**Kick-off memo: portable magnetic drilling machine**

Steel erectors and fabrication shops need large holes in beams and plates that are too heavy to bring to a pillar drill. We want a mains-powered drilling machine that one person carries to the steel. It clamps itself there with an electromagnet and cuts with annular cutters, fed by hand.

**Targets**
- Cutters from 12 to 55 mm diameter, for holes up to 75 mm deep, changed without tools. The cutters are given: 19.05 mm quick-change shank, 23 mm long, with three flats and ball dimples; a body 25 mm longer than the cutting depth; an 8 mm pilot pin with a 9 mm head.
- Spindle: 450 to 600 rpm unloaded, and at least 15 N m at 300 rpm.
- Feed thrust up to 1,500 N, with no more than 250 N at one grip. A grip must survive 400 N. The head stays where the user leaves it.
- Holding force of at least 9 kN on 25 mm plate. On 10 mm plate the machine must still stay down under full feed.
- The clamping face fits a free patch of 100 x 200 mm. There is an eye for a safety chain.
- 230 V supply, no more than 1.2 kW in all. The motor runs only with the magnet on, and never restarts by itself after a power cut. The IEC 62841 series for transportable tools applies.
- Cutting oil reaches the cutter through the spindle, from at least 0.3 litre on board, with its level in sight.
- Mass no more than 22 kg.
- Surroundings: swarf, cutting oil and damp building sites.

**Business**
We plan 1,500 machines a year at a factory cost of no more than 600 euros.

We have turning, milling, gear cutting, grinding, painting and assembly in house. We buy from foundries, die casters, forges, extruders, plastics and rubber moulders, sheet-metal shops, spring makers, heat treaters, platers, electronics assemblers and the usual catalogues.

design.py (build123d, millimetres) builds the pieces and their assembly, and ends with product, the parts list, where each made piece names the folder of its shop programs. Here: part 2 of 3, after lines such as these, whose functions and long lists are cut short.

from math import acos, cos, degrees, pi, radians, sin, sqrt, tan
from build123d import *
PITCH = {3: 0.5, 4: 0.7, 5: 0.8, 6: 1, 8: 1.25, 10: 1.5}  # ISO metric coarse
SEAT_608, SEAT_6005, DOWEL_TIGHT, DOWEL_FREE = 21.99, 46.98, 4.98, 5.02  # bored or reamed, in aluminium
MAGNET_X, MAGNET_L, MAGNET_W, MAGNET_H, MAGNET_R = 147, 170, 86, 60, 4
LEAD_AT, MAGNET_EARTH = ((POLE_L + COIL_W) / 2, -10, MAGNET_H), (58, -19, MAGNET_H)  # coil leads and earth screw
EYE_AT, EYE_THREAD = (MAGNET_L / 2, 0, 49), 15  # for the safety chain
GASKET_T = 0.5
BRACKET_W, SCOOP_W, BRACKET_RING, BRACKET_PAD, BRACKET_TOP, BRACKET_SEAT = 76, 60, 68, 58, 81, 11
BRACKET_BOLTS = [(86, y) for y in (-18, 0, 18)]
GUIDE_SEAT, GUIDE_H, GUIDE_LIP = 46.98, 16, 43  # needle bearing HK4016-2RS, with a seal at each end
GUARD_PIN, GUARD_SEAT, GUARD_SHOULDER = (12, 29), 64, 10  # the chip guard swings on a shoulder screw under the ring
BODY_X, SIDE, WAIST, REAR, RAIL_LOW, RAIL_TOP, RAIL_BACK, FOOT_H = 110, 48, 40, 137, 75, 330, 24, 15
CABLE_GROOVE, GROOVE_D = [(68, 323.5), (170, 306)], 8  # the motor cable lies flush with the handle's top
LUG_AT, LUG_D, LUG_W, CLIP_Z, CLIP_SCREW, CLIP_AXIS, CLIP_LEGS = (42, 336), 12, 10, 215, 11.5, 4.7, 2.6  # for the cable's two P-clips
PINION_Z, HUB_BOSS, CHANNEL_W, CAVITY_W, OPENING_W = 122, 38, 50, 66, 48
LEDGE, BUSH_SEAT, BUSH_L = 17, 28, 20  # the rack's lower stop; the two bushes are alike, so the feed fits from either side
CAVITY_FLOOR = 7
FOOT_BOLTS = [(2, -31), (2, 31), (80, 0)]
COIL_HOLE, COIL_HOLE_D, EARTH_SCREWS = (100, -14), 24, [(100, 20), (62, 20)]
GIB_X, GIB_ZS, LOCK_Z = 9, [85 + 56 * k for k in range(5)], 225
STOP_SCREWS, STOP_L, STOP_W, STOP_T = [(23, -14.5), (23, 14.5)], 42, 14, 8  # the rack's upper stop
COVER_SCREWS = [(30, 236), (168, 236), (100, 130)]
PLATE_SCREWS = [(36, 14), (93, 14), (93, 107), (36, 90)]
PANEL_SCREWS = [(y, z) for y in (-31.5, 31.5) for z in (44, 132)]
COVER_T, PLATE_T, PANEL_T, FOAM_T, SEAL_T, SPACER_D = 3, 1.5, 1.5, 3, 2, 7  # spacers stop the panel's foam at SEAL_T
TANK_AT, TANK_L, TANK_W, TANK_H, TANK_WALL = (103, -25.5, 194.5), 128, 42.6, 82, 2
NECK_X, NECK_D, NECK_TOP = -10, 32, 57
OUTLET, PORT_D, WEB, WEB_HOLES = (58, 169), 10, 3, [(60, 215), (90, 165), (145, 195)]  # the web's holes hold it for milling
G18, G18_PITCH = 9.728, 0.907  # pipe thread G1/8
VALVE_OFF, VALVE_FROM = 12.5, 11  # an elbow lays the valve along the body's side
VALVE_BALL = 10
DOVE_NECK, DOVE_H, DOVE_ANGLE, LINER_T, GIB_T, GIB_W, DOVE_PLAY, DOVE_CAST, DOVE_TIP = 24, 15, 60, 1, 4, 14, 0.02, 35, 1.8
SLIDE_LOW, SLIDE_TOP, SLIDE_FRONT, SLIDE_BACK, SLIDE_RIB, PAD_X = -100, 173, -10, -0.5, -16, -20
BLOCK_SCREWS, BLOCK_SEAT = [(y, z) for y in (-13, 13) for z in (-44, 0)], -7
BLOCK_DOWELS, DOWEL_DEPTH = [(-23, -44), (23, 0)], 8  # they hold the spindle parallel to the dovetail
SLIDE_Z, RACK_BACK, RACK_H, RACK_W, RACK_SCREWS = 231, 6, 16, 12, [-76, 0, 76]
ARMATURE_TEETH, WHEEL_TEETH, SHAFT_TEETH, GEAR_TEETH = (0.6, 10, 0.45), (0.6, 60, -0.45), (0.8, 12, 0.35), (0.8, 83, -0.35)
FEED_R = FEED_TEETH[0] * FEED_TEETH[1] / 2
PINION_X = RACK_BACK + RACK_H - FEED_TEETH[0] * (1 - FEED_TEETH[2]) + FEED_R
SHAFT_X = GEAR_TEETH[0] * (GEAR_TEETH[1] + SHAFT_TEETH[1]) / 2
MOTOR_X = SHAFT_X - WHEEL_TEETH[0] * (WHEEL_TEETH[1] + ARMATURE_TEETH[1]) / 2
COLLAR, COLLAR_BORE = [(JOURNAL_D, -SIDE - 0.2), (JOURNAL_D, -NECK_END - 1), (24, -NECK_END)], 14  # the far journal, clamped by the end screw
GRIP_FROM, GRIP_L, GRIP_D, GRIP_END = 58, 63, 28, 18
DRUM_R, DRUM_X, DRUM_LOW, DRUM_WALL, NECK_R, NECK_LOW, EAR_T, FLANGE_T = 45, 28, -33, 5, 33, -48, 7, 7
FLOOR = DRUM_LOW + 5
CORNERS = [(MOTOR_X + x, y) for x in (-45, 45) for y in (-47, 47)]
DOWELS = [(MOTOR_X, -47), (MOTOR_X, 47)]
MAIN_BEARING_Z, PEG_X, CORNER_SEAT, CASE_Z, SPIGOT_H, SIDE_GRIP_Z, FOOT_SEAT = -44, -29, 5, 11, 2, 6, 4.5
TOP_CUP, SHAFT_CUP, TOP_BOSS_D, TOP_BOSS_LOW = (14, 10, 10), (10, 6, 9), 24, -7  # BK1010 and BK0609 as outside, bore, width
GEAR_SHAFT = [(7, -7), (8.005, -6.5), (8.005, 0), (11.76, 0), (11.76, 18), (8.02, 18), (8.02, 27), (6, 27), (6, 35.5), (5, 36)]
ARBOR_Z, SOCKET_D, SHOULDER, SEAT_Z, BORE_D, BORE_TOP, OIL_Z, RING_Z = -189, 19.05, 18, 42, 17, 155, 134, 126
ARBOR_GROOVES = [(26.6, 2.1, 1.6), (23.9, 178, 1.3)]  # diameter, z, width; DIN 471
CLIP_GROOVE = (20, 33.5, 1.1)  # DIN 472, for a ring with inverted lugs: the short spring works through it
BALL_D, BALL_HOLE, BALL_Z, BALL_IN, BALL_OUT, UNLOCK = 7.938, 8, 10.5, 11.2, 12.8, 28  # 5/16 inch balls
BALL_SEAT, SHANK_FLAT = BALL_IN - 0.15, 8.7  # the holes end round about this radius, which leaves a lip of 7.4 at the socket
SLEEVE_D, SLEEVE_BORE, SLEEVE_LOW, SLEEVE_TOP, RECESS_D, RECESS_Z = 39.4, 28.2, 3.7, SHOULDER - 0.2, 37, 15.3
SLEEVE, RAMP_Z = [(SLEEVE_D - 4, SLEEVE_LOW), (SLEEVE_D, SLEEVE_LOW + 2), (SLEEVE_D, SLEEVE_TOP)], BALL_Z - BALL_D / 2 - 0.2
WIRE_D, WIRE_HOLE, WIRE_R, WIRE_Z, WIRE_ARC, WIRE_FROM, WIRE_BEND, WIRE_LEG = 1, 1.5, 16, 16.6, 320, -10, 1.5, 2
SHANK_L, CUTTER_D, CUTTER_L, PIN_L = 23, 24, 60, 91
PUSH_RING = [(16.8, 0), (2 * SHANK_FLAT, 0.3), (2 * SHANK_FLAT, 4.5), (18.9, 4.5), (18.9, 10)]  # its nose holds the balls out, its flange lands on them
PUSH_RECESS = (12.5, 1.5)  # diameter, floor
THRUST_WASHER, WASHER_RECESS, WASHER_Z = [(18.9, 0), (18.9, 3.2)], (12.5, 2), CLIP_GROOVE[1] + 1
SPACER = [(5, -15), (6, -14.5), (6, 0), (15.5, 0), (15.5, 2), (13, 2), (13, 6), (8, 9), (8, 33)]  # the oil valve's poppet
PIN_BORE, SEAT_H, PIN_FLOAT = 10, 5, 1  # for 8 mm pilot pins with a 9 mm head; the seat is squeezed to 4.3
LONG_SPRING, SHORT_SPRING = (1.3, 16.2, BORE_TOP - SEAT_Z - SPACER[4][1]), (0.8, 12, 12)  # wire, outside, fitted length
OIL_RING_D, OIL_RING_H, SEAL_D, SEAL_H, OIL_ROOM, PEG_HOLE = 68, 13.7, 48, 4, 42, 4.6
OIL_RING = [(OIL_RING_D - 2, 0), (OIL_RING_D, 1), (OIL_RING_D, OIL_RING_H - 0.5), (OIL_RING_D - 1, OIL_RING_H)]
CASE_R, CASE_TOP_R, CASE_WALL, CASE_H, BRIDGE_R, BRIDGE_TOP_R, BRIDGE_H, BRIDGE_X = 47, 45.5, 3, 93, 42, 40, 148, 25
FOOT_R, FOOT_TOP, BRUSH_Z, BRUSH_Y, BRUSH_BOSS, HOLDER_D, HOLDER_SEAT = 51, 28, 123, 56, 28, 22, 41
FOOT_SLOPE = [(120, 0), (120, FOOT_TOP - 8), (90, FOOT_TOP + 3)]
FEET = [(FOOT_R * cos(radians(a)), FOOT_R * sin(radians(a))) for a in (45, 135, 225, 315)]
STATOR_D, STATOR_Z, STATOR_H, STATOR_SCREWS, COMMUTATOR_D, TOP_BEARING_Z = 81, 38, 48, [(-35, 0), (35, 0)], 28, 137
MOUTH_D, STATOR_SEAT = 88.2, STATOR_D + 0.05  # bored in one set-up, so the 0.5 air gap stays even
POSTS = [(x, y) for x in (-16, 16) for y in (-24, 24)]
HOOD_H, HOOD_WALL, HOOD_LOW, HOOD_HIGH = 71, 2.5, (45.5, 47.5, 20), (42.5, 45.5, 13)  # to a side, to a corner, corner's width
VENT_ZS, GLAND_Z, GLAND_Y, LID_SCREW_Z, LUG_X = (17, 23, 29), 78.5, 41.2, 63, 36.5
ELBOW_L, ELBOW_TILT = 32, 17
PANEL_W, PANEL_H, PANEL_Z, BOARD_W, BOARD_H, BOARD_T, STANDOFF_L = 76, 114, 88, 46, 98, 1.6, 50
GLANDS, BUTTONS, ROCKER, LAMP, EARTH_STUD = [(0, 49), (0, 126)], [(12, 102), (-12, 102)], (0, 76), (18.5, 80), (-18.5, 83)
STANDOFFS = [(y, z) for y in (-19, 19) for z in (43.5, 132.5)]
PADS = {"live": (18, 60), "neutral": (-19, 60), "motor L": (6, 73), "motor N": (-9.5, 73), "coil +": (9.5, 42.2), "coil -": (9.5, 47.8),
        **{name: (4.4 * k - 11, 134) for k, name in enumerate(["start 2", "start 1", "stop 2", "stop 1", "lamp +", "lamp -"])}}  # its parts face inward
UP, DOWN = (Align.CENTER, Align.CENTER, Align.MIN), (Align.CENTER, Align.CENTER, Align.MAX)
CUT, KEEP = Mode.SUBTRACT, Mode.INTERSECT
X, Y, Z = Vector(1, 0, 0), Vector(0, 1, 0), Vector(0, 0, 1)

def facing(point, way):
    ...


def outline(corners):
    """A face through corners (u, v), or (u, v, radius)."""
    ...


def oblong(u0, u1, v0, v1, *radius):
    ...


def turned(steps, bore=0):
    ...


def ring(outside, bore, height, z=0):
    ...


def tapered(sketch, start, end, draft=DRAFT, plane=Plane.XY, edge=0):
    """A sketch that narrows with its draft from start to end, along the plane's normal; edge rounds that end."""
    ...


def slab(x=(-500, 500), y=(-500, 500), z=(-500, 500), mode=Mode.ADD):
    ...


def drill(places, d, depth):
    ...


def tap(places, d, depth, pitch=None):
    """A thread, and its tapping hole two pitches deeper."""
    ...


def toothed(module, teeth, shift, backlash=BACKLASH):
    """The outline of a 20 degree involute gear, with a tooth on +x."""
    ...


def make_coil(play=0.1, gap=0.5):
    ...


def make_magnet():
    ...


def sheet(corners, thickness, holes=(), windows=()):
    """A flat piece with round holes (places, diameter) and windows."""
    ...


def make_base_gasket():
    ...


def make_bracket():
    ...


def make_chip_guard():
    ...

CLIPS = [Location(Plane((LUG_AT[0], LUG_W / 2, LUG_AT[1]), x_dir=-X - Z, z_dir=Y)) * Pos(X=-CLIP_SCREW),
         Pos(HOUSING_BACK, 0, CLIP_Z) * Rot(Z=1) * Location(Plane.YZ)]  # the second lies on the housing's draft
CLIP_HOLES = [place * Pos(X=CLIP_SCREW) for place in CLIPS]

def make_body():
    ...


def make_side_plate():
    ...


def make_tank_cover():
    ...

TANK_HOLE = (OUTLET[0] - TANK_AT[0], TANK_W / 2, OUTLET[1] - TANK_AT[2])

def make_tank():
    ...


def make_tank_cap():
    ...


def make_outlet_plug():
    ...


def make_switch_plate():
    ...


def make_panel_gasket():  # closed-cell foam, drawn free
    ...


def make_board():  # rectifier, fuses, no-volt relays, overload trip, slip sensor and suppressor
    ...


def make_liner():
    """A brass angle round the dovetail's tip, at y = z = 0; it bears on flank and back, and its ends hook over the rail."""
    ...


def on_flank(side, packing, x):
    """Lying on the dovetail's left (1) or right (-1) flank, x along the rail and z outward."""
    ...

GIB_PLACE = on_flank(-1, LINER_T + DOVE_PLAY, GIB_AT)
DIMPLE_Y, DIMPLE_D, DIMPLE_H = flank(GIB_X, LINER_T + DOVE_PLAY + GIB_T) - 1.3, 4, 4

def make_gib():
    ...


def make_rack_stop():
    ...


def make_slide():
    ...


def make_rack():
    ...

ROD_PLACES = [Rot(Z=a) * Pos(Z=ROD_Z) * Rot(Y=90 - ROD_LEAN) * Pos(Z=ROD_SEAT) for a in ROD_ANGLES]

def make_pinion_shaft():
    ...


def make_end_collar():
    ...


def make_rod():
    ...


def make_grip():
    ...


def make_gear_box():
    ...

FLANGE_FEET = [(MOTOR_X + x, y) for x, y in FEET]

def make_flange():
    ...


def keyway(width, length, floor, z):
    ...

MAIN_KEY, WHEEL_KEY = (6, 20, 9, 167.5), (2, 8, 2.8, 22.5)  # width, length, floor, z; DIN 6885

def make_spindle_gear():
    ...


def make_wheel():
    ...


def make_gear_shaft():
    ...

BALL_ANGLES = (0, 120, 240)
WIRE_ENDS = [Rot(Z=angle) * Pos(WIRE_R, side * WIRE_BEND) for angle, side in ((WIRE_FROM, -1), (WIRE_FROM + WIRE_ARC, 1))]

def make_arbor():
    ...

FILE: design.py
# The ramps are level at the locked end, where the balls have 0.1 of play and stop the sleeve. It opens the way the spindle turns, so drag holds it shut
RAMP = [(BALL_IN + 0.1, 0), (BALL_IN + 0.1, BALL_OUT * sin(radians(UNLOCK)))]
MARK = (Rot(Z=UNLOCK) * facing((SLEEVE_D / 2, 0, 8.5), X), 3, 0.6)  # over a ball when the sleeve is open, for the shank's dimple


def make_sleeve():  # its knurl, 39.7 over the crests, is drawn plain
    with BuildPart() as sleeve:
        add(turned(SLEEVE, SLEEVE_BORE))
        drill([(0, 0, SLEEVE_TOP)], RECESS_D, SLEEVE_TOP - RECESS_Z)
        with BuildSketch(Plane.XY.offset(RAMP_Z)):
            for angle in BALL_ANGLES:
                SlotArc(Rot(Z=angle) * Edge.make_line(*RAMP), BALL_HOLE)
        extrude(amount=SLEEVE_TOP, mode=CUT)
        drill([WIRE_ENDS[1] * Pos(Z=RECESS_Z)], WIRE_HOLE, 4)
        drill(MARK[:1], *MARK[1:])
    return sleeve.part


def make_sleeve_spring():
    r = WIRE_BEND
    with BuildPart() as spring:
        with BuildLine() as path:
            CenterArc((0, 0), WIRE_R, WIRE_FROM, WIRE_ARC)
            for end, way in zip(WIRE_ENDS, (-1, 1)):
                point = lambda y, z: (end * Pos(0, way * y, -way * z)).position
                ThreePointArc(point(-r, 0), point(r * (sqrt(0.5) - 1), r * (1 - sqrt(0.5))), point(0, r))
                Line(point(0, r), point(0, r + WIRE_LEG))
        with BuildSketch(Plane(WIRE_ENDS[0] * Pos(Z=r + WIRE_LEG))):
            Circle(WIRE_D / 2)
        sweep(path=path.wire())
    return spring.part


def make_push_ring():
    with BuildPart() as push_ring:
        add(turned(PUSH_RING, PIN_BORE))
        drill([(0, 0, PUSH_RING[-1][1])], PUSH_RECESS[0], PUSH_RING[-1][1] - PUSH_RECESS[1])
    return push_ring.part


def make_thrust_washer():
    with BuildPart() as washer:
        add(turned(THRUST_WASHER, PIN_BORE))
        drill([facing((0, 0, 0), -Z)], *WASHER_RECESS)
    return washer.part


def make_pilot_spacer():
    return turned(SPACER)


def make_valve_seat():  # drawn free
    return ring(19, 10.5, SEAT_H)


def make_spring(wire, outside, length):
    return ring(outside, outside - 2 * wire, length)


def make_ring_washer():
    return ring(54, 38.5, 1)


NIPPLE_AT = (0, OIL_RING_D / 2 - 0.5, OIL_RING_H / 2)


def make_oil_ring():
    with BuildPart() as oil_ring:
        add(turned(OIL_RING, OIL_ROOM))
        drill([(0, 0, SEAL_H), (0, 0, OIL_RING_H)], SEAL_D, SEAL_H)
        drill([(PEG_X, 0, OIL_RING_H)], PEG_HOLE, 7)
        slab(y=(NIPPLE_AT[1], OIL_RING_D), mode=CUT)
        tap([facing(NIPPLE_AT, Y)], 5, 6)
        drill([facing(NIPPLE_AT, Y)], 3, 14)
    return oil_ring.part


# ---------------------------------------------------------------- motor housing
def bridge_plan():
    with BuildPart() as plan:
        extrude(Pos(Z=CASE_H - 4) * outline([(x * (BRIDGE_X - abs(y) / 30), y) for x, y in ((1, -60), (1, 0), (1, 60), (-1, 60), (-1, 0), (-1, -60))]),
                BRIDGE_H, taper=1)
    return plan.part


def case_room():
    """The inside of the motor case, as moulded."""
    shelf, deck = CASE_H - CASE_WALL, BRIDGE_H - CASE_WALL
    with BuildPart() as room:
        add(turned([(2 * (BRIDGE_R - CASE_WALL), shelf), (2 * (BRIDGE_TOP_R - CASE_WALL), deck)]))
        add(bridge_plan(), mode=KEEP)
        add(turned([(2 * (CASE_R - CASE_WALL), 0), (2 * (CASE_TOP_R - CASE_WALL), shelf), (64.4, shelf), (64, CASE_H)]))
        add(turned([(28, TOP_BEARING_Z), (28.5, deck)], SEAT_608 - 0.6), mode=CUT)  # bearing 608
        with Locations(*STATOR_SCREWS):
            add(turned([(9.4, STATOR_Z + STATOR_H), (9.6, CASE_H)]), mode=CUT)
            add(turned([(4.1, STATOR_Z + STATOR_H), (3.8, STATOR_Z + STATOR_H + 15)]))
        with PolarLocations(0, 4, 45):  # ribs that centre the stator and hold the fan case down
            add(tapered(outline(oblong(STATOR_D / 2 - 0.5, CASE_R, -1.4, 1.4)), shelf, SPIGOT_H + FAN_CASE[2][1], 0.5), mode=CUT)
        with BuildPart():  # the screws' holes end in a slope, a wall under the bosses' tops
            with Locations(*FEET):
                add(turned([(4.1, 0), (3.7, FOOT_TOP - 3)]))
            add(Pos(Z=-2.2) * turned(FOOT_SLOPE), mode=KEEP)
        for side in (-1, 1):  # pockets in the screw bosses
            with PolarLocations(0, 4, 45):
                add(tapered(outline([(45.9, side * 3.8), (51.5, side * 3.8), (45, side * 10.7)]), 0, FOOT_TOP - 3, 0.6))
    return room.part

def case_moulding():
    with BuildPart() as case:
        add(turned([(2 * BRIDGE_R, CASE_H - 1), (2 * BRIDGE_TOP_R, BRIDGE_H)]))
        add(bridge_plan(), mode=KEEP)
        add(turned([(2 * CASE_R, 0), (2 * CASE_TOP_R, CASE_H)]))
        with BuildPart(mode=CUT):  # shallow panels for labels
            slab((-60, -39.5), z=(8, 46))
            slab((-7.5, 7.5), (-60, 0), (25, 88))
            add(turned([(2 * CASE_R - 1.5, 0), (2 * CASE_TOP_R - 1.5, CASE_H)]), mode=CUT)
        with BuildPart():  # screw bosses with sloping tops
            with BuildSketch():
                with PolarLocations(0, 4, 45):
                    add(outline([(42, -16.5), (FOOT_R + 6.5, 0, 4.8), (42, 16.5)]))
            extrude(amount=FOOT_TOP + 5, taper=0.7)
            add(turned(FOOT_SLOPE), mode=KEEP)
        for side in (-1, 1):
            with Locations(facing((0, side * 30, BRUSH_Z), side * Y)):
                add(turned([(BRUSH_BOSS + 1, 0), (BRUSH_BOSS, BRUSH_Y - 31), (BRUSH_BOSS - 2, BRUSH_Y - 30)]))
        with Locations(*STATOR_SCREWS):
            add(turned([(9.6, CASE_H - 1), (9.4, STATOR_Z + STATOR_H + 18)]))
        with Locations(*POSTS):
            add(turned([(8.6, BRIDGE_H - 1), (8, CASE_H + HOOD_H - 3)]))
            add(turned([(3, BRIDGE_H), (3.3, CASE_H + HOOD_H - 3)]), mode=CUT)
        add(case_room(), mode=CUT)
        drill([(0, 0, BRIDGE_H)], 15, CASE_WALL)
        drill([facing((0, BRUSH_Y, BRUSH_Z), Y)], 18.4, 2 * BRUSH_Y)
        drill([facing((0, side * BRUSH_Y, BRUSH_Z), side * Y) for side in (-1, 1)], HOLDER_D, BRUSH_Y - HOLDER_SEAT)
    return case.part


CASE_BORES = [(MOUTH_D, 0, SPIGOT_H + 0.5), (STATOR_SEAT, STATOR_Z - 18, STATOR_Z + STATOR_H), (SEAT_608, TOP_BEARING_Z, BRIDGE_H - CASE_WALL)]  # diameter, from, to


def make_motor_case():
    with BuildPart() as case:
        add(case_moulding())
        for d, low, high in CASE_BORES:
            drill([(0, 0, high)], d, high - low)
    return case.part


FAN_CASE = [(87.4, 0), (86.8, 18.5), (83, 20.5), (60, 20.5), (60, 18.5), (82, 18.5), (83, 17.5), (83.6, 0)]


def make_fan_case():
    with BuildPart() as baffle:
        with BuildSketch(Plane.XZ):
            Polygon(*[(d / 2, z) for d, z in FAN_CASE], align=None)
        revolve(axis=Axis.Z)
    return baffle.part


def cushion(z, sizes, inset=0):
    """Four bowed sides between four flat corners."""
    side, corner, width = sizes[0] - inset, sizes[1] - inset, sizes[2] * (1 - inset / 40)
    a, b = (corner + width / 2) / sqrt(2), (corner - width / 2) / sqrt(2)
    quarter = [Edge.make_three_point_arc((a, -b, z), (side, 0, z), (a, b, z)), Edge.make_line((a, b, z), (b, a, z))]
    return Face(Wire([edge.rotate(Axis.Z, 90 * k) for k in range(4) for edge in quarter]))


GLAND_SEAT, GLAND_HOLE = facing((0, GLAND_Y, GLAND_Z), Y), 12.2


def hood_skin(inset=0):
    with BuildPart() as skin:
        loft([cushion(0, HOOD_LOW, inset), cushion(HOOD_H, HOOD_HIGH, inset)], ruled=True)
    return skin.part

def hood_room():
    deck, r = HOOD_H - 3, BRUSH_BOSS / 2 + 1
    with BuildPart() as room:
        add(hood_skin(HOOD_WALL))
        slab(z=(deck, 100), mode=CUT)
        with BuildPart():  # arches round the brush bosses
            with BuildSketch(Plane.XZ):
                add(outline([(-r - 1.5, -1), (r + 1.5, -1), (r, BRUSH_Z - CASE_H + r, r - 1), (-r, BRUSH_Z - CASE_H + r, r - 1)]))
            extrude(amount=60, both=True)
            add(hood_skin(), mode=KEEP)
        slab((LUG_X, 60), (-6, 6), (LID_SCREW_Z - 5, 100), mode=CUT)  # pad for the lid's screw
        extrude(Pos(Z=deck - 1) * outline(oblong(-10.5, 10.5, -14, GLAND_Y - 4, 2)), 19.3, taper=1)  # way for the leads
    return room.part


def make_head_cover(gland_hole=True):
    with BuildPart() as cover:
        add(hood_skin())
        with BuildPart(mode=CUT):  # louvres
            for z in VENT_ZS:
                slab(y=(-37, 37), z=(z - 1.5, z + 1.5))
            add(hood_skin(1.1), mode=CUT)
            for z in VENT_ZS:
                slab(y=(-20, 20), z=(z - 1.5, z + 1.5))
        extrude(cushion(HOOD_H, HOOD_HIGH, HOOD_WALL + 0.3), 2, dir=Z)  # lip for the lid
        extrude(cushion(HOOD_H, HOOD_HIGH, HOOD_WALL + 2), 2, dir=Z, mode=CUT)
        extrude(Pos(Z=HOOD_H - 1) * outline(oblong(-13, 13, 28, GLAND_Y, 2)), 18.5, taper=0.5)  # tower for the cable
        add(hood_room(), mode=CUT)
        slab((LUG_X - 8, LUG_X), (-4, 4), (HOOD_H - 4, HOOD_H + 3), mode=CUT)
        drill([(x, y, HOOD_H) for x, y in POSTS], 4.4, 3)
        drill([facing((50, 0, LID_SCREW_Z), X)], 6.2, 50 - LUG_X - 3)
        drill([facing((50, 0, LID_SCREW_Z), X)], 3.3, 50 - LUG_X)
        if gland_hole:
            drill([GLAND_SEAT], GLAND_HOLE, 6)
    return cover.part


def lid_skin(inset=0):
    side, corner, width = HOOD_HIGH
    with BuildPart() as skin:
        loft([cushion(0, HOOD_HIGH, inset), cushion(7 - inset / 3, (side - 0.5, corner - 0.5, width - 0.5), inset),
              cushion(21, (side - 9, corner - 9, width - 3), inset * 1.15)], ruled=True)
        with Locations((0, 0, 18 - 220)):
            Sphere(220 - inset, rotation=(0, 90, 0), mode=KEEP)  # crown
    return skin.part


LUG_HOLE = (facing((LUG_X, 0, LID_SCREW_Z - HOOD_H), X), 2.4, 8)


def make_lid(lug_hole=True):
    with BuildPart() as lid:
        add(lid_skin())
        add(lid_skin(HOOD_WALL), mode=CUT)
        add(tapered(outline(oblong(LUG_X - 7.4, LUG_X + 0.1, -3.2, 3.2)), 14.3, LID_SCREW_Z - HOOD_H - 5, 0.6))  # lug for its screw
        add(tapered(outline(oblong(-13.6, 13.6, 27.4, 60)), 20, -1, 0.7), mode=CUT)
        if lug_hole:
            drill(LUG_HOLE[:1], *LUG_HOLE[1:])
    return lid.part


# ---------------------------------------------------------------- bought parts
def make_screw(d, length, head, height, drive="socket", dome=0.1, point=0):
    with BuildPart() as screw:
        add(turned([(d - 1.2 if not point else 0.9, -length), (d, (point or 0.6) - length), (d, 0), (head, 0), (head, height)]))
        fillet(screw.edges().sort_by(Axis.Z)[-1], dome * height)
        with BuildSketch(Plane.XY.offset(height)):
            if drive == "socket":
                RegularPolygon(0.4 * d if dome < 0.5 else 0.31 * d, 6, major_radius=False)
            else:
                Rectangle(d, d / 5)
                Rectangle(d / 5, d)
        extrude(amount=-0.55 * height, mode=CUT)
    return screw.part


def make_cap_screw(d, length):
    return make_screw(d, length, {4: 7, 5: 8.5, 8: 13}[d], d)


def make_pan_screw(d, length):
    return make_screw(d, length, *{3: (5.6, 2.4), 4: (8, 3.1)}[d], "cross", 0.55)


def make_tapping_screw(d, length):
    return make_screw(d, length, 1.9 * d, 0.83 * d, "cross", 0.5, 0.8 * d)


def make_cover_screw():
    with BuildPart() as screw:
        add(turned([(2.4, -10), (3, -9.7), (3, -1.86), (6.72, 0)]))
        extrude(hexagon(2), -1.2, mode=CUT)
    return screw.part


def hexagon(flats, z=0):
    with BuildSketch(Plane.XY.offset(z)) as flat:
        RegularPolygon(flats / 2, 6, major_radius=False)
    return flat.sketch


def make_nut(flats, bore, height, z=0):
    with BuildPart() as nut:
        extrude(hexagon(flats, z), height)
        add(turned([(flats, z), (1.16 * flats, z + 0.05 * flats), (1.16 * flats, z + height - 0.05 * flats), (flats, z + height)], bore), mode=KEEP)
    return nut.part


DOG_POINT = [(3.8, 0), (3.8, 3), (6, 4), (6, 20)]


def make_gib_screw():
    with BuildPart() as screw:
        add(turned(DOG_POINT))
        extrude(hexagon(3, 20), -3.5, mode=CUT)
    return screw.part


def make_lock_screw():
    return turned(DOG_POINT + [(23, 20), (24, 20.5), (24, 24.5), (23, 25)])


def make_shoulder_screw():
    end = -GUARD_SHOULDER - 9.5
    with BuildPart() as screw:
        add(turned([(4, end), (5, end + 0.6), (5, -GUARD_SHOULDER), (6, -GUARD_SHOULDER), (6, 0), (10, 0), (10, 4.5)]))
        extrude(hexagon(3, 4.5), -2.4, mode=CUT)
    return screw.part


def make_eye_bolt():
    with BuildPart() as bolt:
        add(turned([(6.5, -13), (8, -12.3), (8, 0), (20, 0), (18, 6)]))
        with Locations((0, 0, 18.1)):
            Torus(14, 4, rotation=(0, 90, 0))
    return bolt.part


def make_circlip(outside, bore, thickness):
    with BuildPart() as clip:
        add(ring(outside, bore, thickness))
        slab((-30, 0), (-2, 2), mode=CUT)
    return clip.part


def make_cup(outside, bore, width):
    with BuildPart() as cup:
        Cylinder(outside / 2, width, align=UP)
        Cylinder(bore / 2 + 0.015, width - 0.6, align=UP, mode=CUT)
    return cup.part


def make_dowel():
    return turned([(4, 0), (5, 0.5), (5, 13.5), (4, 14)])


def make_cable_clip():
    t, end = 1.2, CLIP_SCREW + 5
    with BuildPart() as clip:
        with BuildSketch(Plane.XZ):
            add(outline(oblong(0, end, 0, CLIP_LEGS)))
            with Locations((0, CLIP_AXIS)):
                Circle(CLIP_AXIS)
                Circle(CLIP_AXIS - t, mode=CUT)
            add(outline(oblong(0, end, t, CLIP_LEGS - t)), mode=CUT)
        extrude(amount=5, both=True)
        fillet(clip.edges().filter_by(Axis.Z).group_by(Axis.X)[-1], 4)
        drill([(CLIP_SCREW, 0, CLIP_LEGS)], 4.4, CLIP_LEGS)
    return clip.part


def make_stator():
    with BuildPart() as stator:
        add(ring(STATOR_D, 48, STATOR_H))
        slab(y=(-33, 33), mode=KEEP)  # the cooling air passes its two flats
        add(turned([(56, -13), (62, -11), (62, STATOR_H + 11), (56, STATOR_H + 13)], 50) - Box(200, 16, 200, mode=Mode.PRIVATE))  # field coils
        drill([(x, y, STATOR_H) for x, y in STATOR_SCREWS], 5.2, STATOR_H)
    return stator.part


def make_armature():
    top = STATOR_Z + STATOR_H
    with BuildPart() as armature:
        add(turned([(8.005, -9), (8.005, 0), (12, 0), (12, 4), (24, 4), (24, 16), (12, 16), (12, 25), (42, 28), (44, STATOR_Z), (47, STATOR_Z), (47, top), (44, top),
                    (40, top + 14), (COMMUTATOR_D, top + 22), (COMMUTATOR_D, BRUSH_Z + 10), (12, BRUSH_Z + 10), (12, TOP_BEARING_Z), (8.005, TOP_BEARING_Z),
                    (8.005, TOP_BEARING_Z + 7)]))
        extrude(Pos(Z=-9) * toothed(*ARMATURE_TEETH), 11, dir=-Z)
        add(ring(74, 0, 1.5, 4))
        with Locations((0, 0, 5)), PolarLocations(28, 16):
            Box(17, 1.2, 11, align=UP)  # fan
    return armature.part


BRUSH_END = 48


def make_brush_holder():  # its knurl, 22.4 over the crests, is drawn plain
    with BuildPart() as holder:
        add(turned([(18, COMMUTATOR_D / 2 + 2), (18, HOLDER_SEAT), (HOLDER_D + 0.09, HOLDER_SEAT), (HOLDER_D + 0.09, BRUSH_Y - 1)]))
        Box(6.7, 13.7, 200, mode=CUT)
        drill([(0, 0, BRUSH_Y)], 18, BRUSH_Y - BRUSH_END + 1)
    return holder.part


def make_brush():
    with BuildPart() as brush:
        slab((-3.25, 3.25), (-6.75, 6.75), (13, 30))
        Cylinder(COMMUTATOR_D / 2, 20, rotation=(90, 0, 0), mode=CUT)
        add(ring(6, 4.8, BRUSH_END - 31, 30))  # its spring
        slab((-4, 4), (-7.5, 7.5), (BRUSH_END - 1, BRUSH_END))
    return brush.part


def make_brush_cap():
    with BuildPart() as cap:
        add(turned([(18, 0), (18, 6), (16, 7)]))
        slab(x=(-1, 1), y=(-7, 7), z=(4.5, 8), mode=CUT)
    return cap.part


def make_elbow():
    spiral = [(d - cut, z + dz) for k, d in enumerate((21, 20.5, 20, 19.5, 19)) for z in [38 + 7 * k] for cut, dz in ((6, 0), (6, 2), (0, 2.5), (0, 6.5))]
    with BuildPart() as elbow:
        add(turned([(12, -8), (12, 0), (14.5, 0), (14.5, 2), (18, 2), (18, ELBOW_L)]))
        with Locations((0, 0, ELBOW_L)):
            Sphere(10.5)
        with Locations(facing((0, 0, ELBOW_L), X)):
            add(turned([(18, 0), (18, 9), (22, 10), (22, 14), (18, 15), (18, 38), *spiral, (13, 73), (13, 75), (18, 75.5), (17, 83)]))
            add(make_nut(20, 0, 20, 17))
            drill([(0, 0, 83)], 8, 83)
        drill([(0, 0, ELBOW_L)], 8, ELBOW_L + 8)
    return elbow.part


def make_gland():
    with BuildPart() as gland:
        add(turned([(16, -8), (16, 0), (15.2, 0), (15.2, 6), (21, 7), (21, 20), (15, 25)], 9))
        add(make_nut(19, 9, 3.5))
    return gland.part


def make_rocker_housing():
    with BuildPart() as housing:
        slab((-12.5, 12.5), (-15.5, 15.5), (0, 2.2))
        slab((-10.85, 10.85), (-14.1, 14.1), (-17, 0))
        extrude(Plane.YZ * outline([(-14.7, -PANEL_T), (14.7, -PANEL_T), (14, -10), (-14, -10)]), 5, both=True)  # snap wedges
        slab((-10.1, 10.1), (-13.1, 13.1), (-5, 3), mode=CUT)
        with Locations((0, -5, -17)), GridLocations(11, 10, 2, 2):
            Box(6.3, 0.8, 9, align=DOWN)
    return housing.part


def make_rocker():
    with BuildPart() as rocker:
        extrude(Plane.YZ * outline([(-12.3, -2), (12.3, -2), (12.3, 3), (0, 1.4), (-12.3, 3)]), 10, both=True)
    return rocker.part


def make_button_body():
    with BuildPart() as body:
        add(turned([(14, -26), (14, -15), (16, -15), (16, 0), (18, 0), (18, 1.2), (16.4, 2)]))
        drill([(0, 0, 2)], 12.2, 5)
        with Locations(*[(x, 0, -26) for x in (-4, 0, 4)]):  # break, common, make
            Box(0.5, 2.8, 7, align=DOWN)
    return body.part


def make_stop_button():  # a mushroom head, found by feel
    return turned([(12, -0.5), (12, 5), (20, 5), (20, 7), (16, 9), (8, 10)])


def make_valve_elbow():
    with BuildPart() as elbow:
        add(turned([(G18, -7), (G18, 0), (13, 0), (13, 6)]))
        slab((-7, VALVE_FROM), (-7, 7), (VALVE_OFF - 7, VALVE_OFF + 7))
        drill([(0, 0, VALVE_OFF)], 6, VALVE_OFF + 7)
        drill([facing((VALVE_FROM, 0, VALVE_OFF), X)], 6.5, VALVE_FROM + 3.5)
        drill([facing((VALVE_FROM, 0, VALVE_OFF), X)], G18, 8)
    return elbow.part


def make_valve():
    with BuildPart() as valve:
        add(turned([(G18, -7), (G18, 0), (16, 0), (16, 32)]))
        add(make_nut(17, 0, 5))
        add(make_nut(17, 0, 9, 23))
        with Locations(facing((0, 0, 12.5), Y)):
            Cylinder(5, 15.5, align=UP)
            Cylinder(2.6, 16, align=UP, mode=CUT)
            Sphere(VALVE_BALL / 2 + 0.02, mode=CUT)
        Hole(3)
        drill([(0, 0, 32)], G18, 7.5)
    return valve.part


def make_valve_handle():
    with BuildPart() as handle:
        Sphere(VALVE_BALL / 2)
        Cylinder(2.5, 16, align=UP)
        with BuildSketch(Plane.XY.offset(15.8)):
            Circle(5)
            SlotOverall(22, 5.5)
        extrude(amount=9)
        Cylinder(3, 10, rotation=(0, 90, 0), mode=CUT)
    return handle.part


def make_nipple(thread, length, flats):
    with BuildPart() as nipple:
        add(turned([(thread, -length), (thread, 0), (4, 0), (4, 7), *[(d, z + dz) for z in (7, 11, 15) for d, dz in ((4.8, 0), (3.8, 4))]], 2.5))
        add(make_nut(flats, 2.5, 4))
    return nipple.part


def make_cutter():
    with BuildPart() as cutter:
        with BuildSketch(Plane.XY.offset(-CUTTER_L), mode=Mode.PRIVATE) as flutes:
            Circle(CUTTER_D / 2)
            with PolarLocations(CUTTER_D / 2 + 1, 6):
                Circle(3.8, mode=CUT)
        add(Solid.extrude_linear_with_rotation(flutes.sketch.face(), (0, 0, 0), (0, 0, CUTTER_L - 5), 95))
        with Locations((0, 0, -CUTTER_L)), PolarLocations(0, 6):  # six teeth, relieved behind their edges
            add(extrude(Plane.YZ.offset(5) * outline([(0.5, -1), (0.5, 2.2), (9, -0.2), (9, -1)]), 9, mode=Mode.PRIVATE), mode=CUT)
        add(turned([(CUTTER_D, -5), (CUTTER_D, 0), (SOCKET_D - 0.03, 0), (SOCKET_D - 0.03, SHANK_L - 1), (17, SHANK_L)]))
        add(turned([(15, -CUTTER_L), (15, -6), (8.05, -4), (8.05, SHANK_L)]), mode=CUT)
        with Locations((0, 0, BALL_Z - 5)), PolarLocations(SHANK_FLAT + 1, 3):  # three flats lead the balls to their dimples
            Box(2, 10, SHANK_L, align=UP, mode=CUT)
        with Locations((0, 0, BALL_Z)), PolarLocations(BALL_IN, 3):
            Sphere(BALL_D / 2 + 0.02, mode=CUT)
    return cutter.part


def make_pilot_pin():
    with BuildPart() as pin:
        add(turned([(0.3, 3 - PIN_L), (8, 8.5 - PIN_L), (8, 0), (9, 0), (9, 3)]))
        slab(x=(3, 5), z=(-100, -2), mode=CUT)  # flat for the oil
    return pin.part


def make_earth_terminal():
    with BuildPart() as terminal:
        add(sheet(oblong(-4, 5, -4, 4, 3.5), 1.6, [([(0, 0)], 4.3)]))
        slab((4, 8), (-2, 2), (0, 1.6))
        with Locations(facing((7, 0, 2.1), X)):
            add(ring(4.2, 2.6, 7))
    return terminal.part


def make_mains_plug():  # CEE 7/7
    with BuildPart() as plug:
        add(turned([(36.8, 0), (36.8, 17.5), (39.5, 17.5), (39.5, 21.5), (20, 38), (14, 38), (11, 62)]))
        with Locations((-9.5, 0), (9.5, 0)):
            Cylinder(2.4, 19, align=DOWN)
        with Locations((0, -20.2, 0), (0, 20.2, 0)):
            Box(9, 10, 17.5, align=UP, mode=CUT)  # for the socket's earth clips
    return plug.part


if __name__ == "__main__":
    # Where the sub-assemblies stand
    magnet = Pos(MAGNET_X, 0, 0)
    bracket = Pos(0, 0, MAGNET_H)
    body = Pos(BODY_X, 0, MAGNET_H + GASKET_T)
    head = Pos(0, 0, body.position.Z + SLIDE_Z)
    slide = head * Pos(BODY_X, 0, 0)
    motor = head * Pos(MOTOR_X, 0, CASE_Z)
    hood = motor * Pos(Z=CASE_H)
    arbor = head * Pos(Z=ARBOR_Z)
    layshaft = head * Pos(SHAFT_X, 0, FLOOR) * Rot(Z=180 / SHAFT_TEETH[1])
    side = lambda y: body * Location(Plane.XZ.offset(y))
    rear = lambda x: body * Location(Plane.YZ.offset(REAR + x))
    feed = side(0) * Pos(PINION_X, PINION_Z)
    panel, board = rear(SEAL_T + PANEL_T), rear(SEAL_T - STANDOFF_L) * Rot(Y=180)
    tank = body * Pos(*TANK_AT)
    port = body * Location(Plane((OUTLET[0], SIDE, OUTLET[1]), x_dir=-X, z_dir=Y))
    valve = port * Pos(VALVE_FROM, 0, VALVE_OFF) * Rot(Y=90)
    clips = [body * place for place in CLIPS]
    oil_ring = arbor * Pos(Z=RING_Z + 1)
    elbow = hood * Location(Plane((0, GLAND_Y, GLAND_Z), x_dir=X.rotate(Axis.Y, -ELBOW_TILT), z_dir=Y))
    brushes = [motor * Pos(Z=BRUSH_Z) * Rot(X=angle) for angle in (90, -90)]
    flip = Rot(X=180)
    bolts = [*[bracket * Pos(x, y, BRACKET_SEAT) for x, y in BRACKET_BOLTS], *[body * Pos(x, y, FOOT_H) for x, y in FOOT_BOLTS[:2]],
             body * Pos(*FOOT_BOLTS[2], CAVITY_FLOOR)]
    earths = [*[body * Pos(x, y, CAVITY_FLOOR) * Rot(Z=180) for x, y in EARTH_SCREWS], magnet * Pos(*MAGNET_EARTH) * Rot(Z=90),
              panel * Pos(*EARTH_STUD, -PANEL_T) * flip * Rot(Z=90)]  # cord to body; body to magnet and switch plate
    valve_nipple, ring_nipple = valve * Pos(Z=33), oil_ring * facing(NIPPLE_AT, Y) * Pos(Z=0.8)
    plug = Location(Plane((440, -105, 19.75), x_dir=X, z_dir=Y))

    assembly = Compound(children=[
        magnet * make_magnet(),  # Magnet-1
        magnet * make_coil(),  # Magnet coil-1
        magnet * facing(EYE_AT, X) * make_eye_bolt(),  # Chain eye-1
        bracket * make_bracket(),  # Bracket-1
        bracket * Pos(Z=BRACKET_TOP - GUIDE_H) * ring(47.05, 40.04, GUIDE_H),  # Guide bearing-1
        bracket * make_chip_guard(),  # Chip guard-1

        bracket * Pos(*GUARD_PIN, GUARD_SEAT - GUARD_SHOULDER) * ring(11, 6.4, 1),  # Guard washer-1
        bracket * Pos(*GUARD_PIN, GUARD_SEAT - GUARD_SHOULDER) * flip * make_shoulder_screw(),  # Guard screw-1
        *[place * ring(12.7, 8.1, 2) for place in bolts],  # Spring washer
        *[place * Pos(Z=2) * make_cap_screw(8, 25) for place in bolts[:3]],  # Bracket screw
        body * Pos(Z=-GASKET_T) * make_base_gasket(),  # Base gasket-1
        body * make_body(),  # Body-1
        *[place * Pos(Z=2) * make_cap_screw(8, 30) for place in bolts[3:5]],  # Foot screw
        bolts[5] * Pos(Z=2) * make_cap_screw(8, 20),  # Rear foot screw-1
        side(WAIST) * make_side_plate(),  # Side plate-1
        *[side(WAIST + PLATE_T) * Pos(*spot) * make_pan_screw(4, 8) for spot in PLATE_SCREWS],  # Plate screw
        tank * make_tank(),  # Tank-1
        tank * Pos(NECK_X, 0, NECK_TOP) * make_tank_cap(),  # Tank cap-1
        tank * facing(TANK_HOLE, Y) * make_outlet_plug(),  # Outlet plug-1
        side(SIDE) * make_tank_cover(),  # Tank cover-1
        *[side(SIDE + COVER_T) * Pos(*spot) * make_cover_screw() for spot in COVER_SCREWS],  # Cover screw
        port * make_valve_elbow(),  # Valve elbow-1
        valve * make_valve(),  # Oil valve-1
        valve * Pos(Z=12.5) * Rot(X=-90) * Rot(Z=90) * make_valve_handle(),  # Valve handle-1
        valve_nipple * ring(14, 10.2, 1, -1),  # Valve washer-1
        valve_nipple * make_nipple(G18, 7, 14),  # Valve nipple-1
        *[place * make_cable_clip() for place in clips],  # Cable clip
        *[body * place * Pos(Z=CLIP_LEGS) * ring(9, 4.3, 0.8) for place in CLIP_HOLES],  # Clip washer
        *[body * place * Pos(Z=CLIP_LEGS + 0.8) * make_pan_screw(4, 10) for place in CLIP_HOLES],  # Clip screw
        rear((SEAL_T - FOAM_T) / 2) * make_panel_gasket(),  # Panel gasket-1
        *[rear(0) * Pos(*spot) * ring(SPACER_D, 4.3, SEAL_T) for spot in PANEL_SCREWS],  # Panel spacer
        rear(SEAL_T) * make_switch_plate(),  # Switch plate-1
        *[panel * Pos(*spot) * make_pan_screw(4, 10) for spot in PANEL_SCREWS],  # Panel screw
        *[panel * Pos(*spot) * make_gland() for spot in GLANDS],  # Cable gland
        *[panel * Pos(*spot, -PANEL_T - 5) * make_nut(22, 16, 5) for spot in GLANDS],  # Gland nut
        panel * Pos(*ROCKER) * make_rocker_housing(),  # Magnet switch-1
        panel * Pos(*ROCKER, 1.1) * Rot(X=8) * make_rocker(),  # Magnet rocker-1
        panel * Pos(*BUTTONS[0]) * make_button_body(),  # Motor switch-1
        panel * Pos(*BUTTONS[0]) * ring(12, 0, 5.5, -0.5),  # Motor button-1
        panel * Pos(*BUTTONS[1]) * make_button_body(),  # Stop switch-1
        panel * Pos(*BUTTONS[1]) * make_stop_button(),  # Stop button-1
        *[panel * Pos(*spot, -PANEL_T - 3) * Rot(Z=30) * make_nut(18, 16, 3) for spot in BUTTONS],  # Switch nut
        panel * Pos(*LAMP) * turned([(8, -14), (8, 0), (10, 0), (10, 1.5), (5, 4)]),  # Lamp-1
        panel * Pos(*LAMP, -PANEL_T - 2) * Rot(Z=30) * make_nut(10, 8, 2),  # Lamp nut-1
        *[rear(SEAL_T - STANDOFF_L) * Pos(*spot) * make_nut(5.5, 3, STANDOFF_L) for spot in STANDOFFS],  # Standoff
        *[panel * Pos(*spot) * ring(7, 3.2, 0.5) for spot in STANDOFFS],  # Seal washer

        *[place * make_pan_screw(3, 8) for spot in STANDOFFS for place in (panel * Pos(*spot, 0.5), board * Pos(*spot, BOARD_T))],  # Standoff screw
        board * make_board(),  # Control board-1
        *[place * ring(8, 4.3, 0.5) for place in earths],  # Earth washer
        *[place * Pos(Z=0.5) * make_earth_terminal() for place in earths],  # Earth terminal
        *[place * Pos(Z=2.1) * make_cap_screw(4, 8) for place in earths[:3]],  # Earth screw
        earths[3] * Pos(Z=-PANEL_T) * turned([(4, 0), (4, 7.5), (3.1, 8)]),  # Earth stud-1
        earths[3] * Pos(Z=2.1) * make_nut(7, 4, 3.2),  # Earth nut-1
        plug * make_mains_plug(),  # Mains plug-1
        *[body * on_flank(way, DOVE_PLAY, DOVE_H + DOVE_PLAY / 2) * make_liner() for way in (1, -1)],  # Slide plate
        body * GIB_PLACE * make_gib(),  # Gib-1
        *[side(DIMPLE_Y) * Pos(GIB_X, z) * make_gib_screw() for z in GIB_ZS],  # Gib screw
        *[side(SIDE) * Pos(GIB_X, z) * make_nut(10, 6, 3.2) for z in GIB_ZS],  # Gib nut
        side(DIMPLE_Y + 0.25) * Pos(GIB_X, LOCK_Z) * make_lock_screw(),  # Lock screw-1
        body * Pos(Z=RAIL_TOP) * make_rack_stop(),  # Rack stop-1
        *[body * Pos(x, y, RAIL_TOP + STOP_T) * make_cap_screw(5, 16) for x, y in STOP_SCREWS],  # Stop screw
        feed * ring(BUSH_SEAT + 0.05, 25, BUSH_L, SIDE - BUSH_L),  # Hub bush-1
        feed * ring(BUSH_SEAT + 0.05, 25, BUSH_L, -SIDE),  # End bush-1
        feed * make_pinion_shaft(),  # Pinion shaft-1
        feed * make_end_collar(),  # End collar-1
        feed * ring(30, 8.4, 3, COLLAR[0][1] - 3),  # Pinion washer-1
        feed * Pos(Z=COLLAR[0][1] - 3) * flip * make_screw(8, 20, 14, 4.4, dome=0.8),  # Pinion screw-1
        *[feed * place * make_rod() for place in ROD_PLACES],  # Feed rod
        *[feed * place * Pos(Z=GRIP_FROM) * make_grip() for place in ROD_PLACES],  # Grip
        slide * make_slide(),  # Slide-1
        slide * Pos(X=RACK_BACK) * make_rack(),  # Rack-1
        *[slide * facing((RACK_BACK - 5.5, 0, z), -X) * make_cap_screw(5, 12) for z in RACK_SCREWS],  # Rack screw
        *[slide * facing((BLOCK_SEAT, y, z), X) * make_cap_screw(5, 25) for y, z in BLOCK_SCREWS],  # Gear box screw
        head * make_gear_box(),  # Gear box-1
        head * Pos(Z=MAIN_BEARING_Z) * ring(47, 32.6, 12),  # Main bearing outer-1
        head * Pos(Z=MAIN_BEARING_Z) * ring(32, 25, 12),  # Main bearing inner-1
        head * Pos(Z=MAIN_BEARING_Z - 1.75) * make_circlip(49.48, 41, 1.75),  # Bearing circlip-1
        *[place * ring(22, 13.1, 7) for place in (layshaft * Pos(Z=-7), motor * Pos(Z=-7), motor * Pos(Z=TOP_BEARING_Z))],  # Bearing outer
        *[place * ring(12.5, 8, 7) for place in (layshaft * Pos(Z=-7), motor * Pos(Z=-7), motor * Pos(Z=TOP_BEARING_Z))],  # Bearing inner
        motor * ring(21.5, 16.5, 1, TOP_BEARING_Z + 7),  # Wave washer-1
        layshaft * make_gear_shaft(),  # Gear shaft-1
        layshaft * keyway(*WHEEL_KEY),  # Wheel key-1
        layshaft * Pos(Z=GEAR_SHAFT[4][1]) * make_wheel(),  # First wheel-1
        head * Pos(X=SHAFT_X) * make_cup(*SHAFT_CUP),  # Needle bearing-1
        head * Pos(Z=TOP_BOSS_LOW) * make_cup(*TOP_CUP),  # Spindle bearing-1
        head * Pos(Z=MAIN_BEARING_Z + 12) * make_spindle_gear(),  # Spindle gear-1
        arbor * keyway(*MAIN_KEY),  # Gear key-1
        arbor * Pos(Z=ARBOR_GROOVES[1][1]) * make_circlip(30, 23.9, 1.2),  # Gear circlip-1
        *[head * Pos(x, y, -7) * make_dowel() for x, y in DOWELS],  # Dowel
        *[slide * facing((PAD_X - 7, y, z), X) * make_dowel() for y, z in BLOCK_DOWELS],  # Slide dowel
        head * make_flange(),  # Motor flange-1
        *[head * Pos(x, y, CORNER_SEAT) * make_cap_screw(5, 12) for x, y in CORNERS],  # Flange screw
        *[head * Pos(x, y, FOOT_SEAT) * flip * make_tapping_screw(4.8, 25) for x, y in FLANGE_FEET],  # Case screw
        motor * make_motor_case(),  # Motor case-1
        motor * Pos(Z=SPIGOT_H) * make_fan_case(),  # Fan case-1
        motor * Pos(Z=STATOR_Z) * make_stator(),  # Motor stator-1
        *[motor * Pos(x, y, STATOR_Z) * flip * make_tapping_screw(4.8, 60) for x, y in STATOR_SCREWS],  # Stator screw
        motor * make_armature(),  # Motor armature-1
        *[place * make_brush_holder() for place in brushes],  # Brush holder
        *[place * make_brush() for place in brushes],  # Carbon brush
        *[place * Pos(Z=BRUSH_END) * make_brush_cap() for place in brushes],  # Brush cap
        hood * make_head_cover(),  # Head cover-1
        *[hood * Pos(x, y, HOOD_H) * make_tapping_screw(3.9, 13) for x, y in POSTS],  # Head screw
        hood * Pos(Z=HOOD_H) * make_lid(),  # Lid-1
        hood * facing((LUG_X + 3, 0, LID_SCREW_Z), X) * make_tapping_screw(2.9, 9.5),  # Lid screw-1
        elbow * make_elbow(),  # Cord protector-1
        hood * Location(Plane((0, GLAND_Y - 7.33, GLAND_Z), x_dir=X, z_dir=Y)) * make_nut(15, 12, 3),  # Protector nut-1
        arbor * make_arbor(),  # Arbor-1
        oil_ring * make_oil_ring(),  # Oil ring-1
        *[oil_ring * Pos(Z=z) * ring(SEAL_D + 0.09, 38, SEAL_H) for z in (0, OIL_RING_H - SEAL_H)],  # Oil seal
        ring_nipple * ring(8, 5, 0.8, -0.8),  # Nipple washer-1
        ring_nipple * make_nipple(5, 4.5, 8),  # Ring nipple-1
        arbor * Pos(Z=RING_Z) * make_ring_washer(),  # Ring washer-1
        head * Pos(PEG_X, 0, NECK_LOW - 6) * ring(4.08, 2.4, 16),  # Ring peg-1
        arbor * Pos(Z=BORE_TOP - LONG_SPRING[2]) * make_spring(*LONG_SPRING),  # Long spring-1
        arbor * Pos(Z=SEAT_Z) * make_pilot_spacer(),  # Pilot spacer-1
        arbor * Pos(Z=SEAT_Z - SEAT_H) * make_valve_seat(),  # Valve seat-1
        arbor * Pos(Z=WASHER_Z) * make_thrust_washer(),  # Thrust washer-1
        arbor * Pos(Z=CLIP_GROOVE[1]) * make_circlip(19.98, 15.6, 1),  # Bore circlip-1
        arbor * Pos(Z=SHANK_L + PUSH_RECESS[1]) * make_spring(*SHORT_SPRING),  # Short spring-1
        arbor * Pos(Z=SHANK_L) * make_push_ring(),  # Push ring-1
        *[arbor * Rot(Z=angle) * Pos(BALL_IN, 0, BALL_Z) * Sphere(BALL_D / 2) for angle in BALL_ANGLES],  # Lock ball
        arbor * Pos(Z=WIRE_Z) * make_sleeve_spring(),  # Sleeve spring-1
        arbor * make_sleeve(),  # Sleeve-1
        arbor * Pos(Z=SLEEVE_LOW - 1.55) * make_circlip(33, 26.6, 1.5),  # Sleeve circlip-1
        arbor * make_cutter(),  # Annular cutter-1
        arbor * Pos(Z=SHANK_L) * make_pilot_pin(),  # Pilot pin-1
    ])

    def at(place, *point):
        return list((place * Pos(*point or (0, 0, 0))).position)

    def copies(name, count):
        return [f"{name}-{k + 1}" for k in range(count)]

    def made(name, material, finish, **more):
        return {name: {"folder": name.lower().replace(" ", "_"), "material": material, "finish": finish, **more}}

    def bought(name, material=None, finish="steel", *threads, **more):
        return {"bought": name, **({"material": material, "finish": finish} if material else {}), **({"threads": list(threads)} if threads else {}), **more}

    def thread(male, d, start, end, pitch=None):
        return {"male": male, "d": d, "pitch": pitch or PITCH[d], "from": [0, 0, start], "to": [0, 0, end]}

    def put(names, way=Z, travel=40, **more):
        names = names if isinstance(names, list) else [n if n[0] == "@" or n[-1].isdigit() else n + "-1" for n in names.split(", ")]
        return {"put": names, **(more if "path" in more else {"from": list(way), "travel": travel, **more})}

    def group(name, first, *steps):
        return {"group": name, "steps": [{"put": [first + "-1"]}, *steps]}

    def joint(name, kind, on, place, axis, span=None, **more):
        return {"name": name, "type": kind, "on": on, "moves": name, "at": at(place), "axis": list(axis), **({"range": span} if span else {}), **more}

    def cable(d, colour, *stops):
        return {"d": d, "finish": colour, "through": [[on, point, list(way)] for on, point, way in stops]}

    def lead(colour, point, way, pad):
        return cable(1.8, colour + " plastic", ("frame", point, way), ("frame", at(board, *PADS[pad], 0), -X))

    def through(clip):
        return [("frame", at(clip, 0, y, CLIP_AXIS), -Plane(clip).y_dir) for y in (5, -5)]

    PAINT, NYLON, CAST, GEARS = "#d5d8dc paint", "#c3c7cc plastic", "aluminium A356", "case-hardening steel 16MnCr5"
    FEED_RATIO = radians(FEED_R)  # mm a degree
    ROCKER_SWITCH = "illuminated 2-pole mains rocker switch 16 A 230 V, for a 28.5 x 22 cut-out"
    PUSH_BUTTON = "sealed momentary push button switch 16 mm, raised, changeover, 3 A 250 V"
    STOP_BUTTON = "sealed momentary push button switch 16 mm, red mushroom head, changeover, 3 A 250 V"
    BUSH = bought("PTFE-lined plain bush 25 x 28 x 20", "mild steel strip with sintered bronze and PTFE lining")
    BALL_VALVE = "brass ball valve G1/8 with T handle"
    PILOT_LAMP = "green LED panel indicator 8 mm, 250 V insulation"
    HOLDER = "knurled brush holder 22 mm for a screw cap and 6.5 x 13.5 brushes"
    rod_ways = [((feed * place * Pos(Z=1)).position - (feed * place).position) for place in ROD_PLACES]
    groove = [at(body, x, 0, z - 0.3) for x, z in CABLE_GROOVE]
    groove_way = (Vector(*groove[1]) - Vector(*groove[0])).normalized()
    elbow_way = X.rotate(Axis.Y, -ELBOW_TILT)
    mains_in, motor_out = (at(panel, *spot, -8) for spot in GLANDS)
    tab = lambda y, z: at(panel, ROCKER[0] + 5.5 * y, ROCKER[1] + 5 * (z - 1), -26)
    crimp = lambda k, way: ("frame", at(earths[k], 14, 0, 2.6), Plane(earths[k]).x_dir * way)
    unlocked = {"sleeve": UNLOCK, **{f"ball {k}": BALL_OUT - BALL_IN for k in (1, 2, 3)}}

    product = {
        "name": "Portable magnetic drilling machine",
        "yearly": 1500,
        "pieces": {
            **made("Magnet", "mild steel S235", "#9a9ea3 paint"),
            **made("Bracket", "ductile iron", PAINT),
            **made("Chip guard", "pc", "clear"),
            **made("Base gasket", "card", "grey"),
            **made("Body", CAST, PAINT),
            **made("Side plate", "aluminium 5052-H32", "aluminium"),
            **made("Tank", "HDPE", "white plastic"),
            **made("Tank cap", "rubber NBR", "black rubber"),
            **made("Outlet plug", "rubber NBR", "black rubber"),
            **made("Tank cover", "aluminium 5052-H32", PAINT),
            **made("Panel gasket", "foam", "black rubber"),
            **made("Switch plate", "steel DC01", "zinc steel"),
            **made("Control board", "FR4", "green"),
            **made("Slide plate", "brass C260", "brass"),
            **made("Gib", "steel C45", "blackened steel"),
            **made("Rack stop", "steel C45", "blackened steel"),
            **made("Pinion shaft", "alloy steel 42CrMo4", "nickel"),
            **made("End collar", "alloy steel 42CrMo4", "blackened steel"),
            **made("Feed rod", "alloy steel 42CrMo4", "nickel"),
            **made("Grip", "bakelite", "#3a3c40 plastic"),
            **made("Slide", CAST, "aluminium"),
            **made("Rack", "alloy steel 42CrMo4", "blackened steel"),
            **made("Gear box", CAST, PAINT),
            **made("Motor flange", CAST, PAINT),
            **made("Gear shaft", GEARS, "steel"),
            **made("First wheel", GEARS, "steel"),
            **made("Spindle gear", GEARS, "steel"),
            **made("Motor case", "PA6-GF30 V0", NYLON),
            **made("Fan case", "PA6-GF30 V0", NYLON),

            **made("Head cover", "PA6-GF30 V0", NYLON),
            **made("Lid", "PA6-GF30 V0", NYLON),
            **made("Arbor", GEARS, "steel"),
            **made("Sleeve", GEARS, "steel"),
            **made("Sleeve spring", "stainless spring steel 301", "stainless steel", flexible=True),
            **made("Push ring", "stainless steel 303", "stainless steel"),
            **made("Thrust washer", "stainless steel 303", "stainless steel"),
            **made("Pilot spacer", "stainless steel 303", "stainless steel"),
            **made("Valve seat", "rubber NBR", "black rubber"),
            **made("Long spring", "spring steel", "steel"),
            **made("Short spring", "stainless steel 304", "stainless steel"),
            **made("Oil ring", "aluminium 6061-T6", "aluminium"),
            **made("Ring washer", "stainless steel 304", "stainless steel"),
            "Magnet coil": bought("potted electromagnet coil 207 V DC, 50 W, 850 ohm", "copper", "black plastic", grams=700),
            "Motor stator": bought("universal motor 230 V, 950 W: wound stator 81 x 48", "silicon steel", "grey steel", grams=1000),
            "Motor armature": bought("universal motor 230 V, 950 W, 21600 rpm: double-insulated armature with fan and pinion", "steel", grams=800),
            "Brush holder": bought(HOLDER, "bakelite", "black plastic", thread(False, 18, BRUSH_Y - 1, BRUSH_END, 1)),
            "Brush cap": bought("slotted brush cap M18 x 1", "bakelite", "black plastic", thread(True, 18, 0, 6, 1)),
            "Carbon brush": bought("sprung carbon brush 6.5 x 13.5", "carbon graphite", "black"),
            "Cord protector": bought("elbow cable gland M12 x 1.5 with spiral bend protector", "pa6", "#55585c plastic", thread(True, 12, 0, -8, 1.5)),
            "Protector nut": bought("gland locknut M12 x 1.5, 15 across flats", "brass", "nickel", thread(False, 12, 0, 3, 1.5)),
            "Mains plug": bought("earthed mains plug CEE 7/7, 16 A 250 V", "pvc", "#55585c plastic", grams=42),
            "Cable gland": bought("GLAND M16"),
            "Gland nut": bought("gland locknut M16 x 1.5", "pa6", "light grey", thread(False, 16, 0, 5, 1.5)),
            "Magnet switch": bought(ROCKER_SWITCH, "pa66", "black plastic"),
            "Magnet rocker": bought(ROCKER_SWITCH, "pc", "red plastic"),
            "Motor switch": bought(PUSH_BUTTON, "stainless steel 304", "stainless steel", thread(True, 16, 0, -15, 1)),
            "Motor button": bought(PUSH_BUTTON, "stainless steel 304", "stainless steel"),
            "Stop switch": bought(STOP_BUTTON, "stainless steel 304", "stainless steel", thread(True, 16, 0, -15, 1)),
            "Stop button": bought(STOP_BUTTON, "pc", "red plastic"),
            "Cable clip": bought("nylon P-clip 7 mm, 10 wide, M4, black", "pa6", "black plastic", grams=0.7, flexible=True),
            "Switch nut": bought("panel nut M16 x 1", "brass", "nickel", thread(False, 16, 0, 3, 1)),
            "Lamp": bought(PILOT_LAMP, "pc", "green plastic", thread(True, 8, 0, -10, 0.75)),
            "Lamp nut": bought("panel nut M8 x 0.75", "brass", "nickel", thread(False, 8, 0, 2, 0.75)),
            "Standoff": bought("hexagon standoff M3 x 50, aluminium", "aluminium", "aluminium", thread(False, 3, 0, 8), thread(False, 3, STANDOFF_L, STANDOFF_L - 8)),
            "Earth terminal": bought("bare ring terminal 2.5 mm2, M4", "copper", "tin"),
            "Spring washer": bought("spring lock washer M8, DIN 7980, square section, 8.1 x 12.7 x 2", "spring steel", "zinc steel"),
            "Wave washer": bought("wave spring washer 16.5 x 21.5, 2 high when free", "spring steel", grams=0.3),
            "Guard washer": bought("curved spring washer 6.4 x 11 x 0.5, 2 high when free", "spring steel", grams=0.2),
            "Guard screw": bought("socket head shoulder screw 6 x 10, M5", "steel", "blackened steel", thread(True, 5, -GUARD_SHOULDER, -GUARD_SHOULDER - 9.5)),
            "Panel spacer": bought("spacer ring 4.3 x 7 x 2", "brass", "nickel"),
            "Valve washer": bought("flat sealing ring DIN 7603 10 x 14 x 1, copper", "copper", "copper"),
            "Nipple washer": bought("flat sealing ring 5 x 8 x 0.8, copper", "copper", "copper"),
            "Earth washer": bought("toothed lock washer DIN 6797 M4", "spring steel", "zinc steel"),
            "Valve elbow": bought("street elbow G1/8, male to female, brass", "brass", "nickel", thread(True, G18, 0, -7, G18_PITCH),
                                  {**thread(False, G18, 0, 0, G18_PITCH), "from": [VALVE_FROM, 0, VALVE_OFF], "to": [VALVE_FROM - 8, 0, VALVE_OFF]}),

            "Oil valve": bought(BALL_VALVE, "brass", "nickel", thread(True, G18, 0, -7, G18_PITCH), thread(False, G18, 32, 24.5, G18_PITCH)),
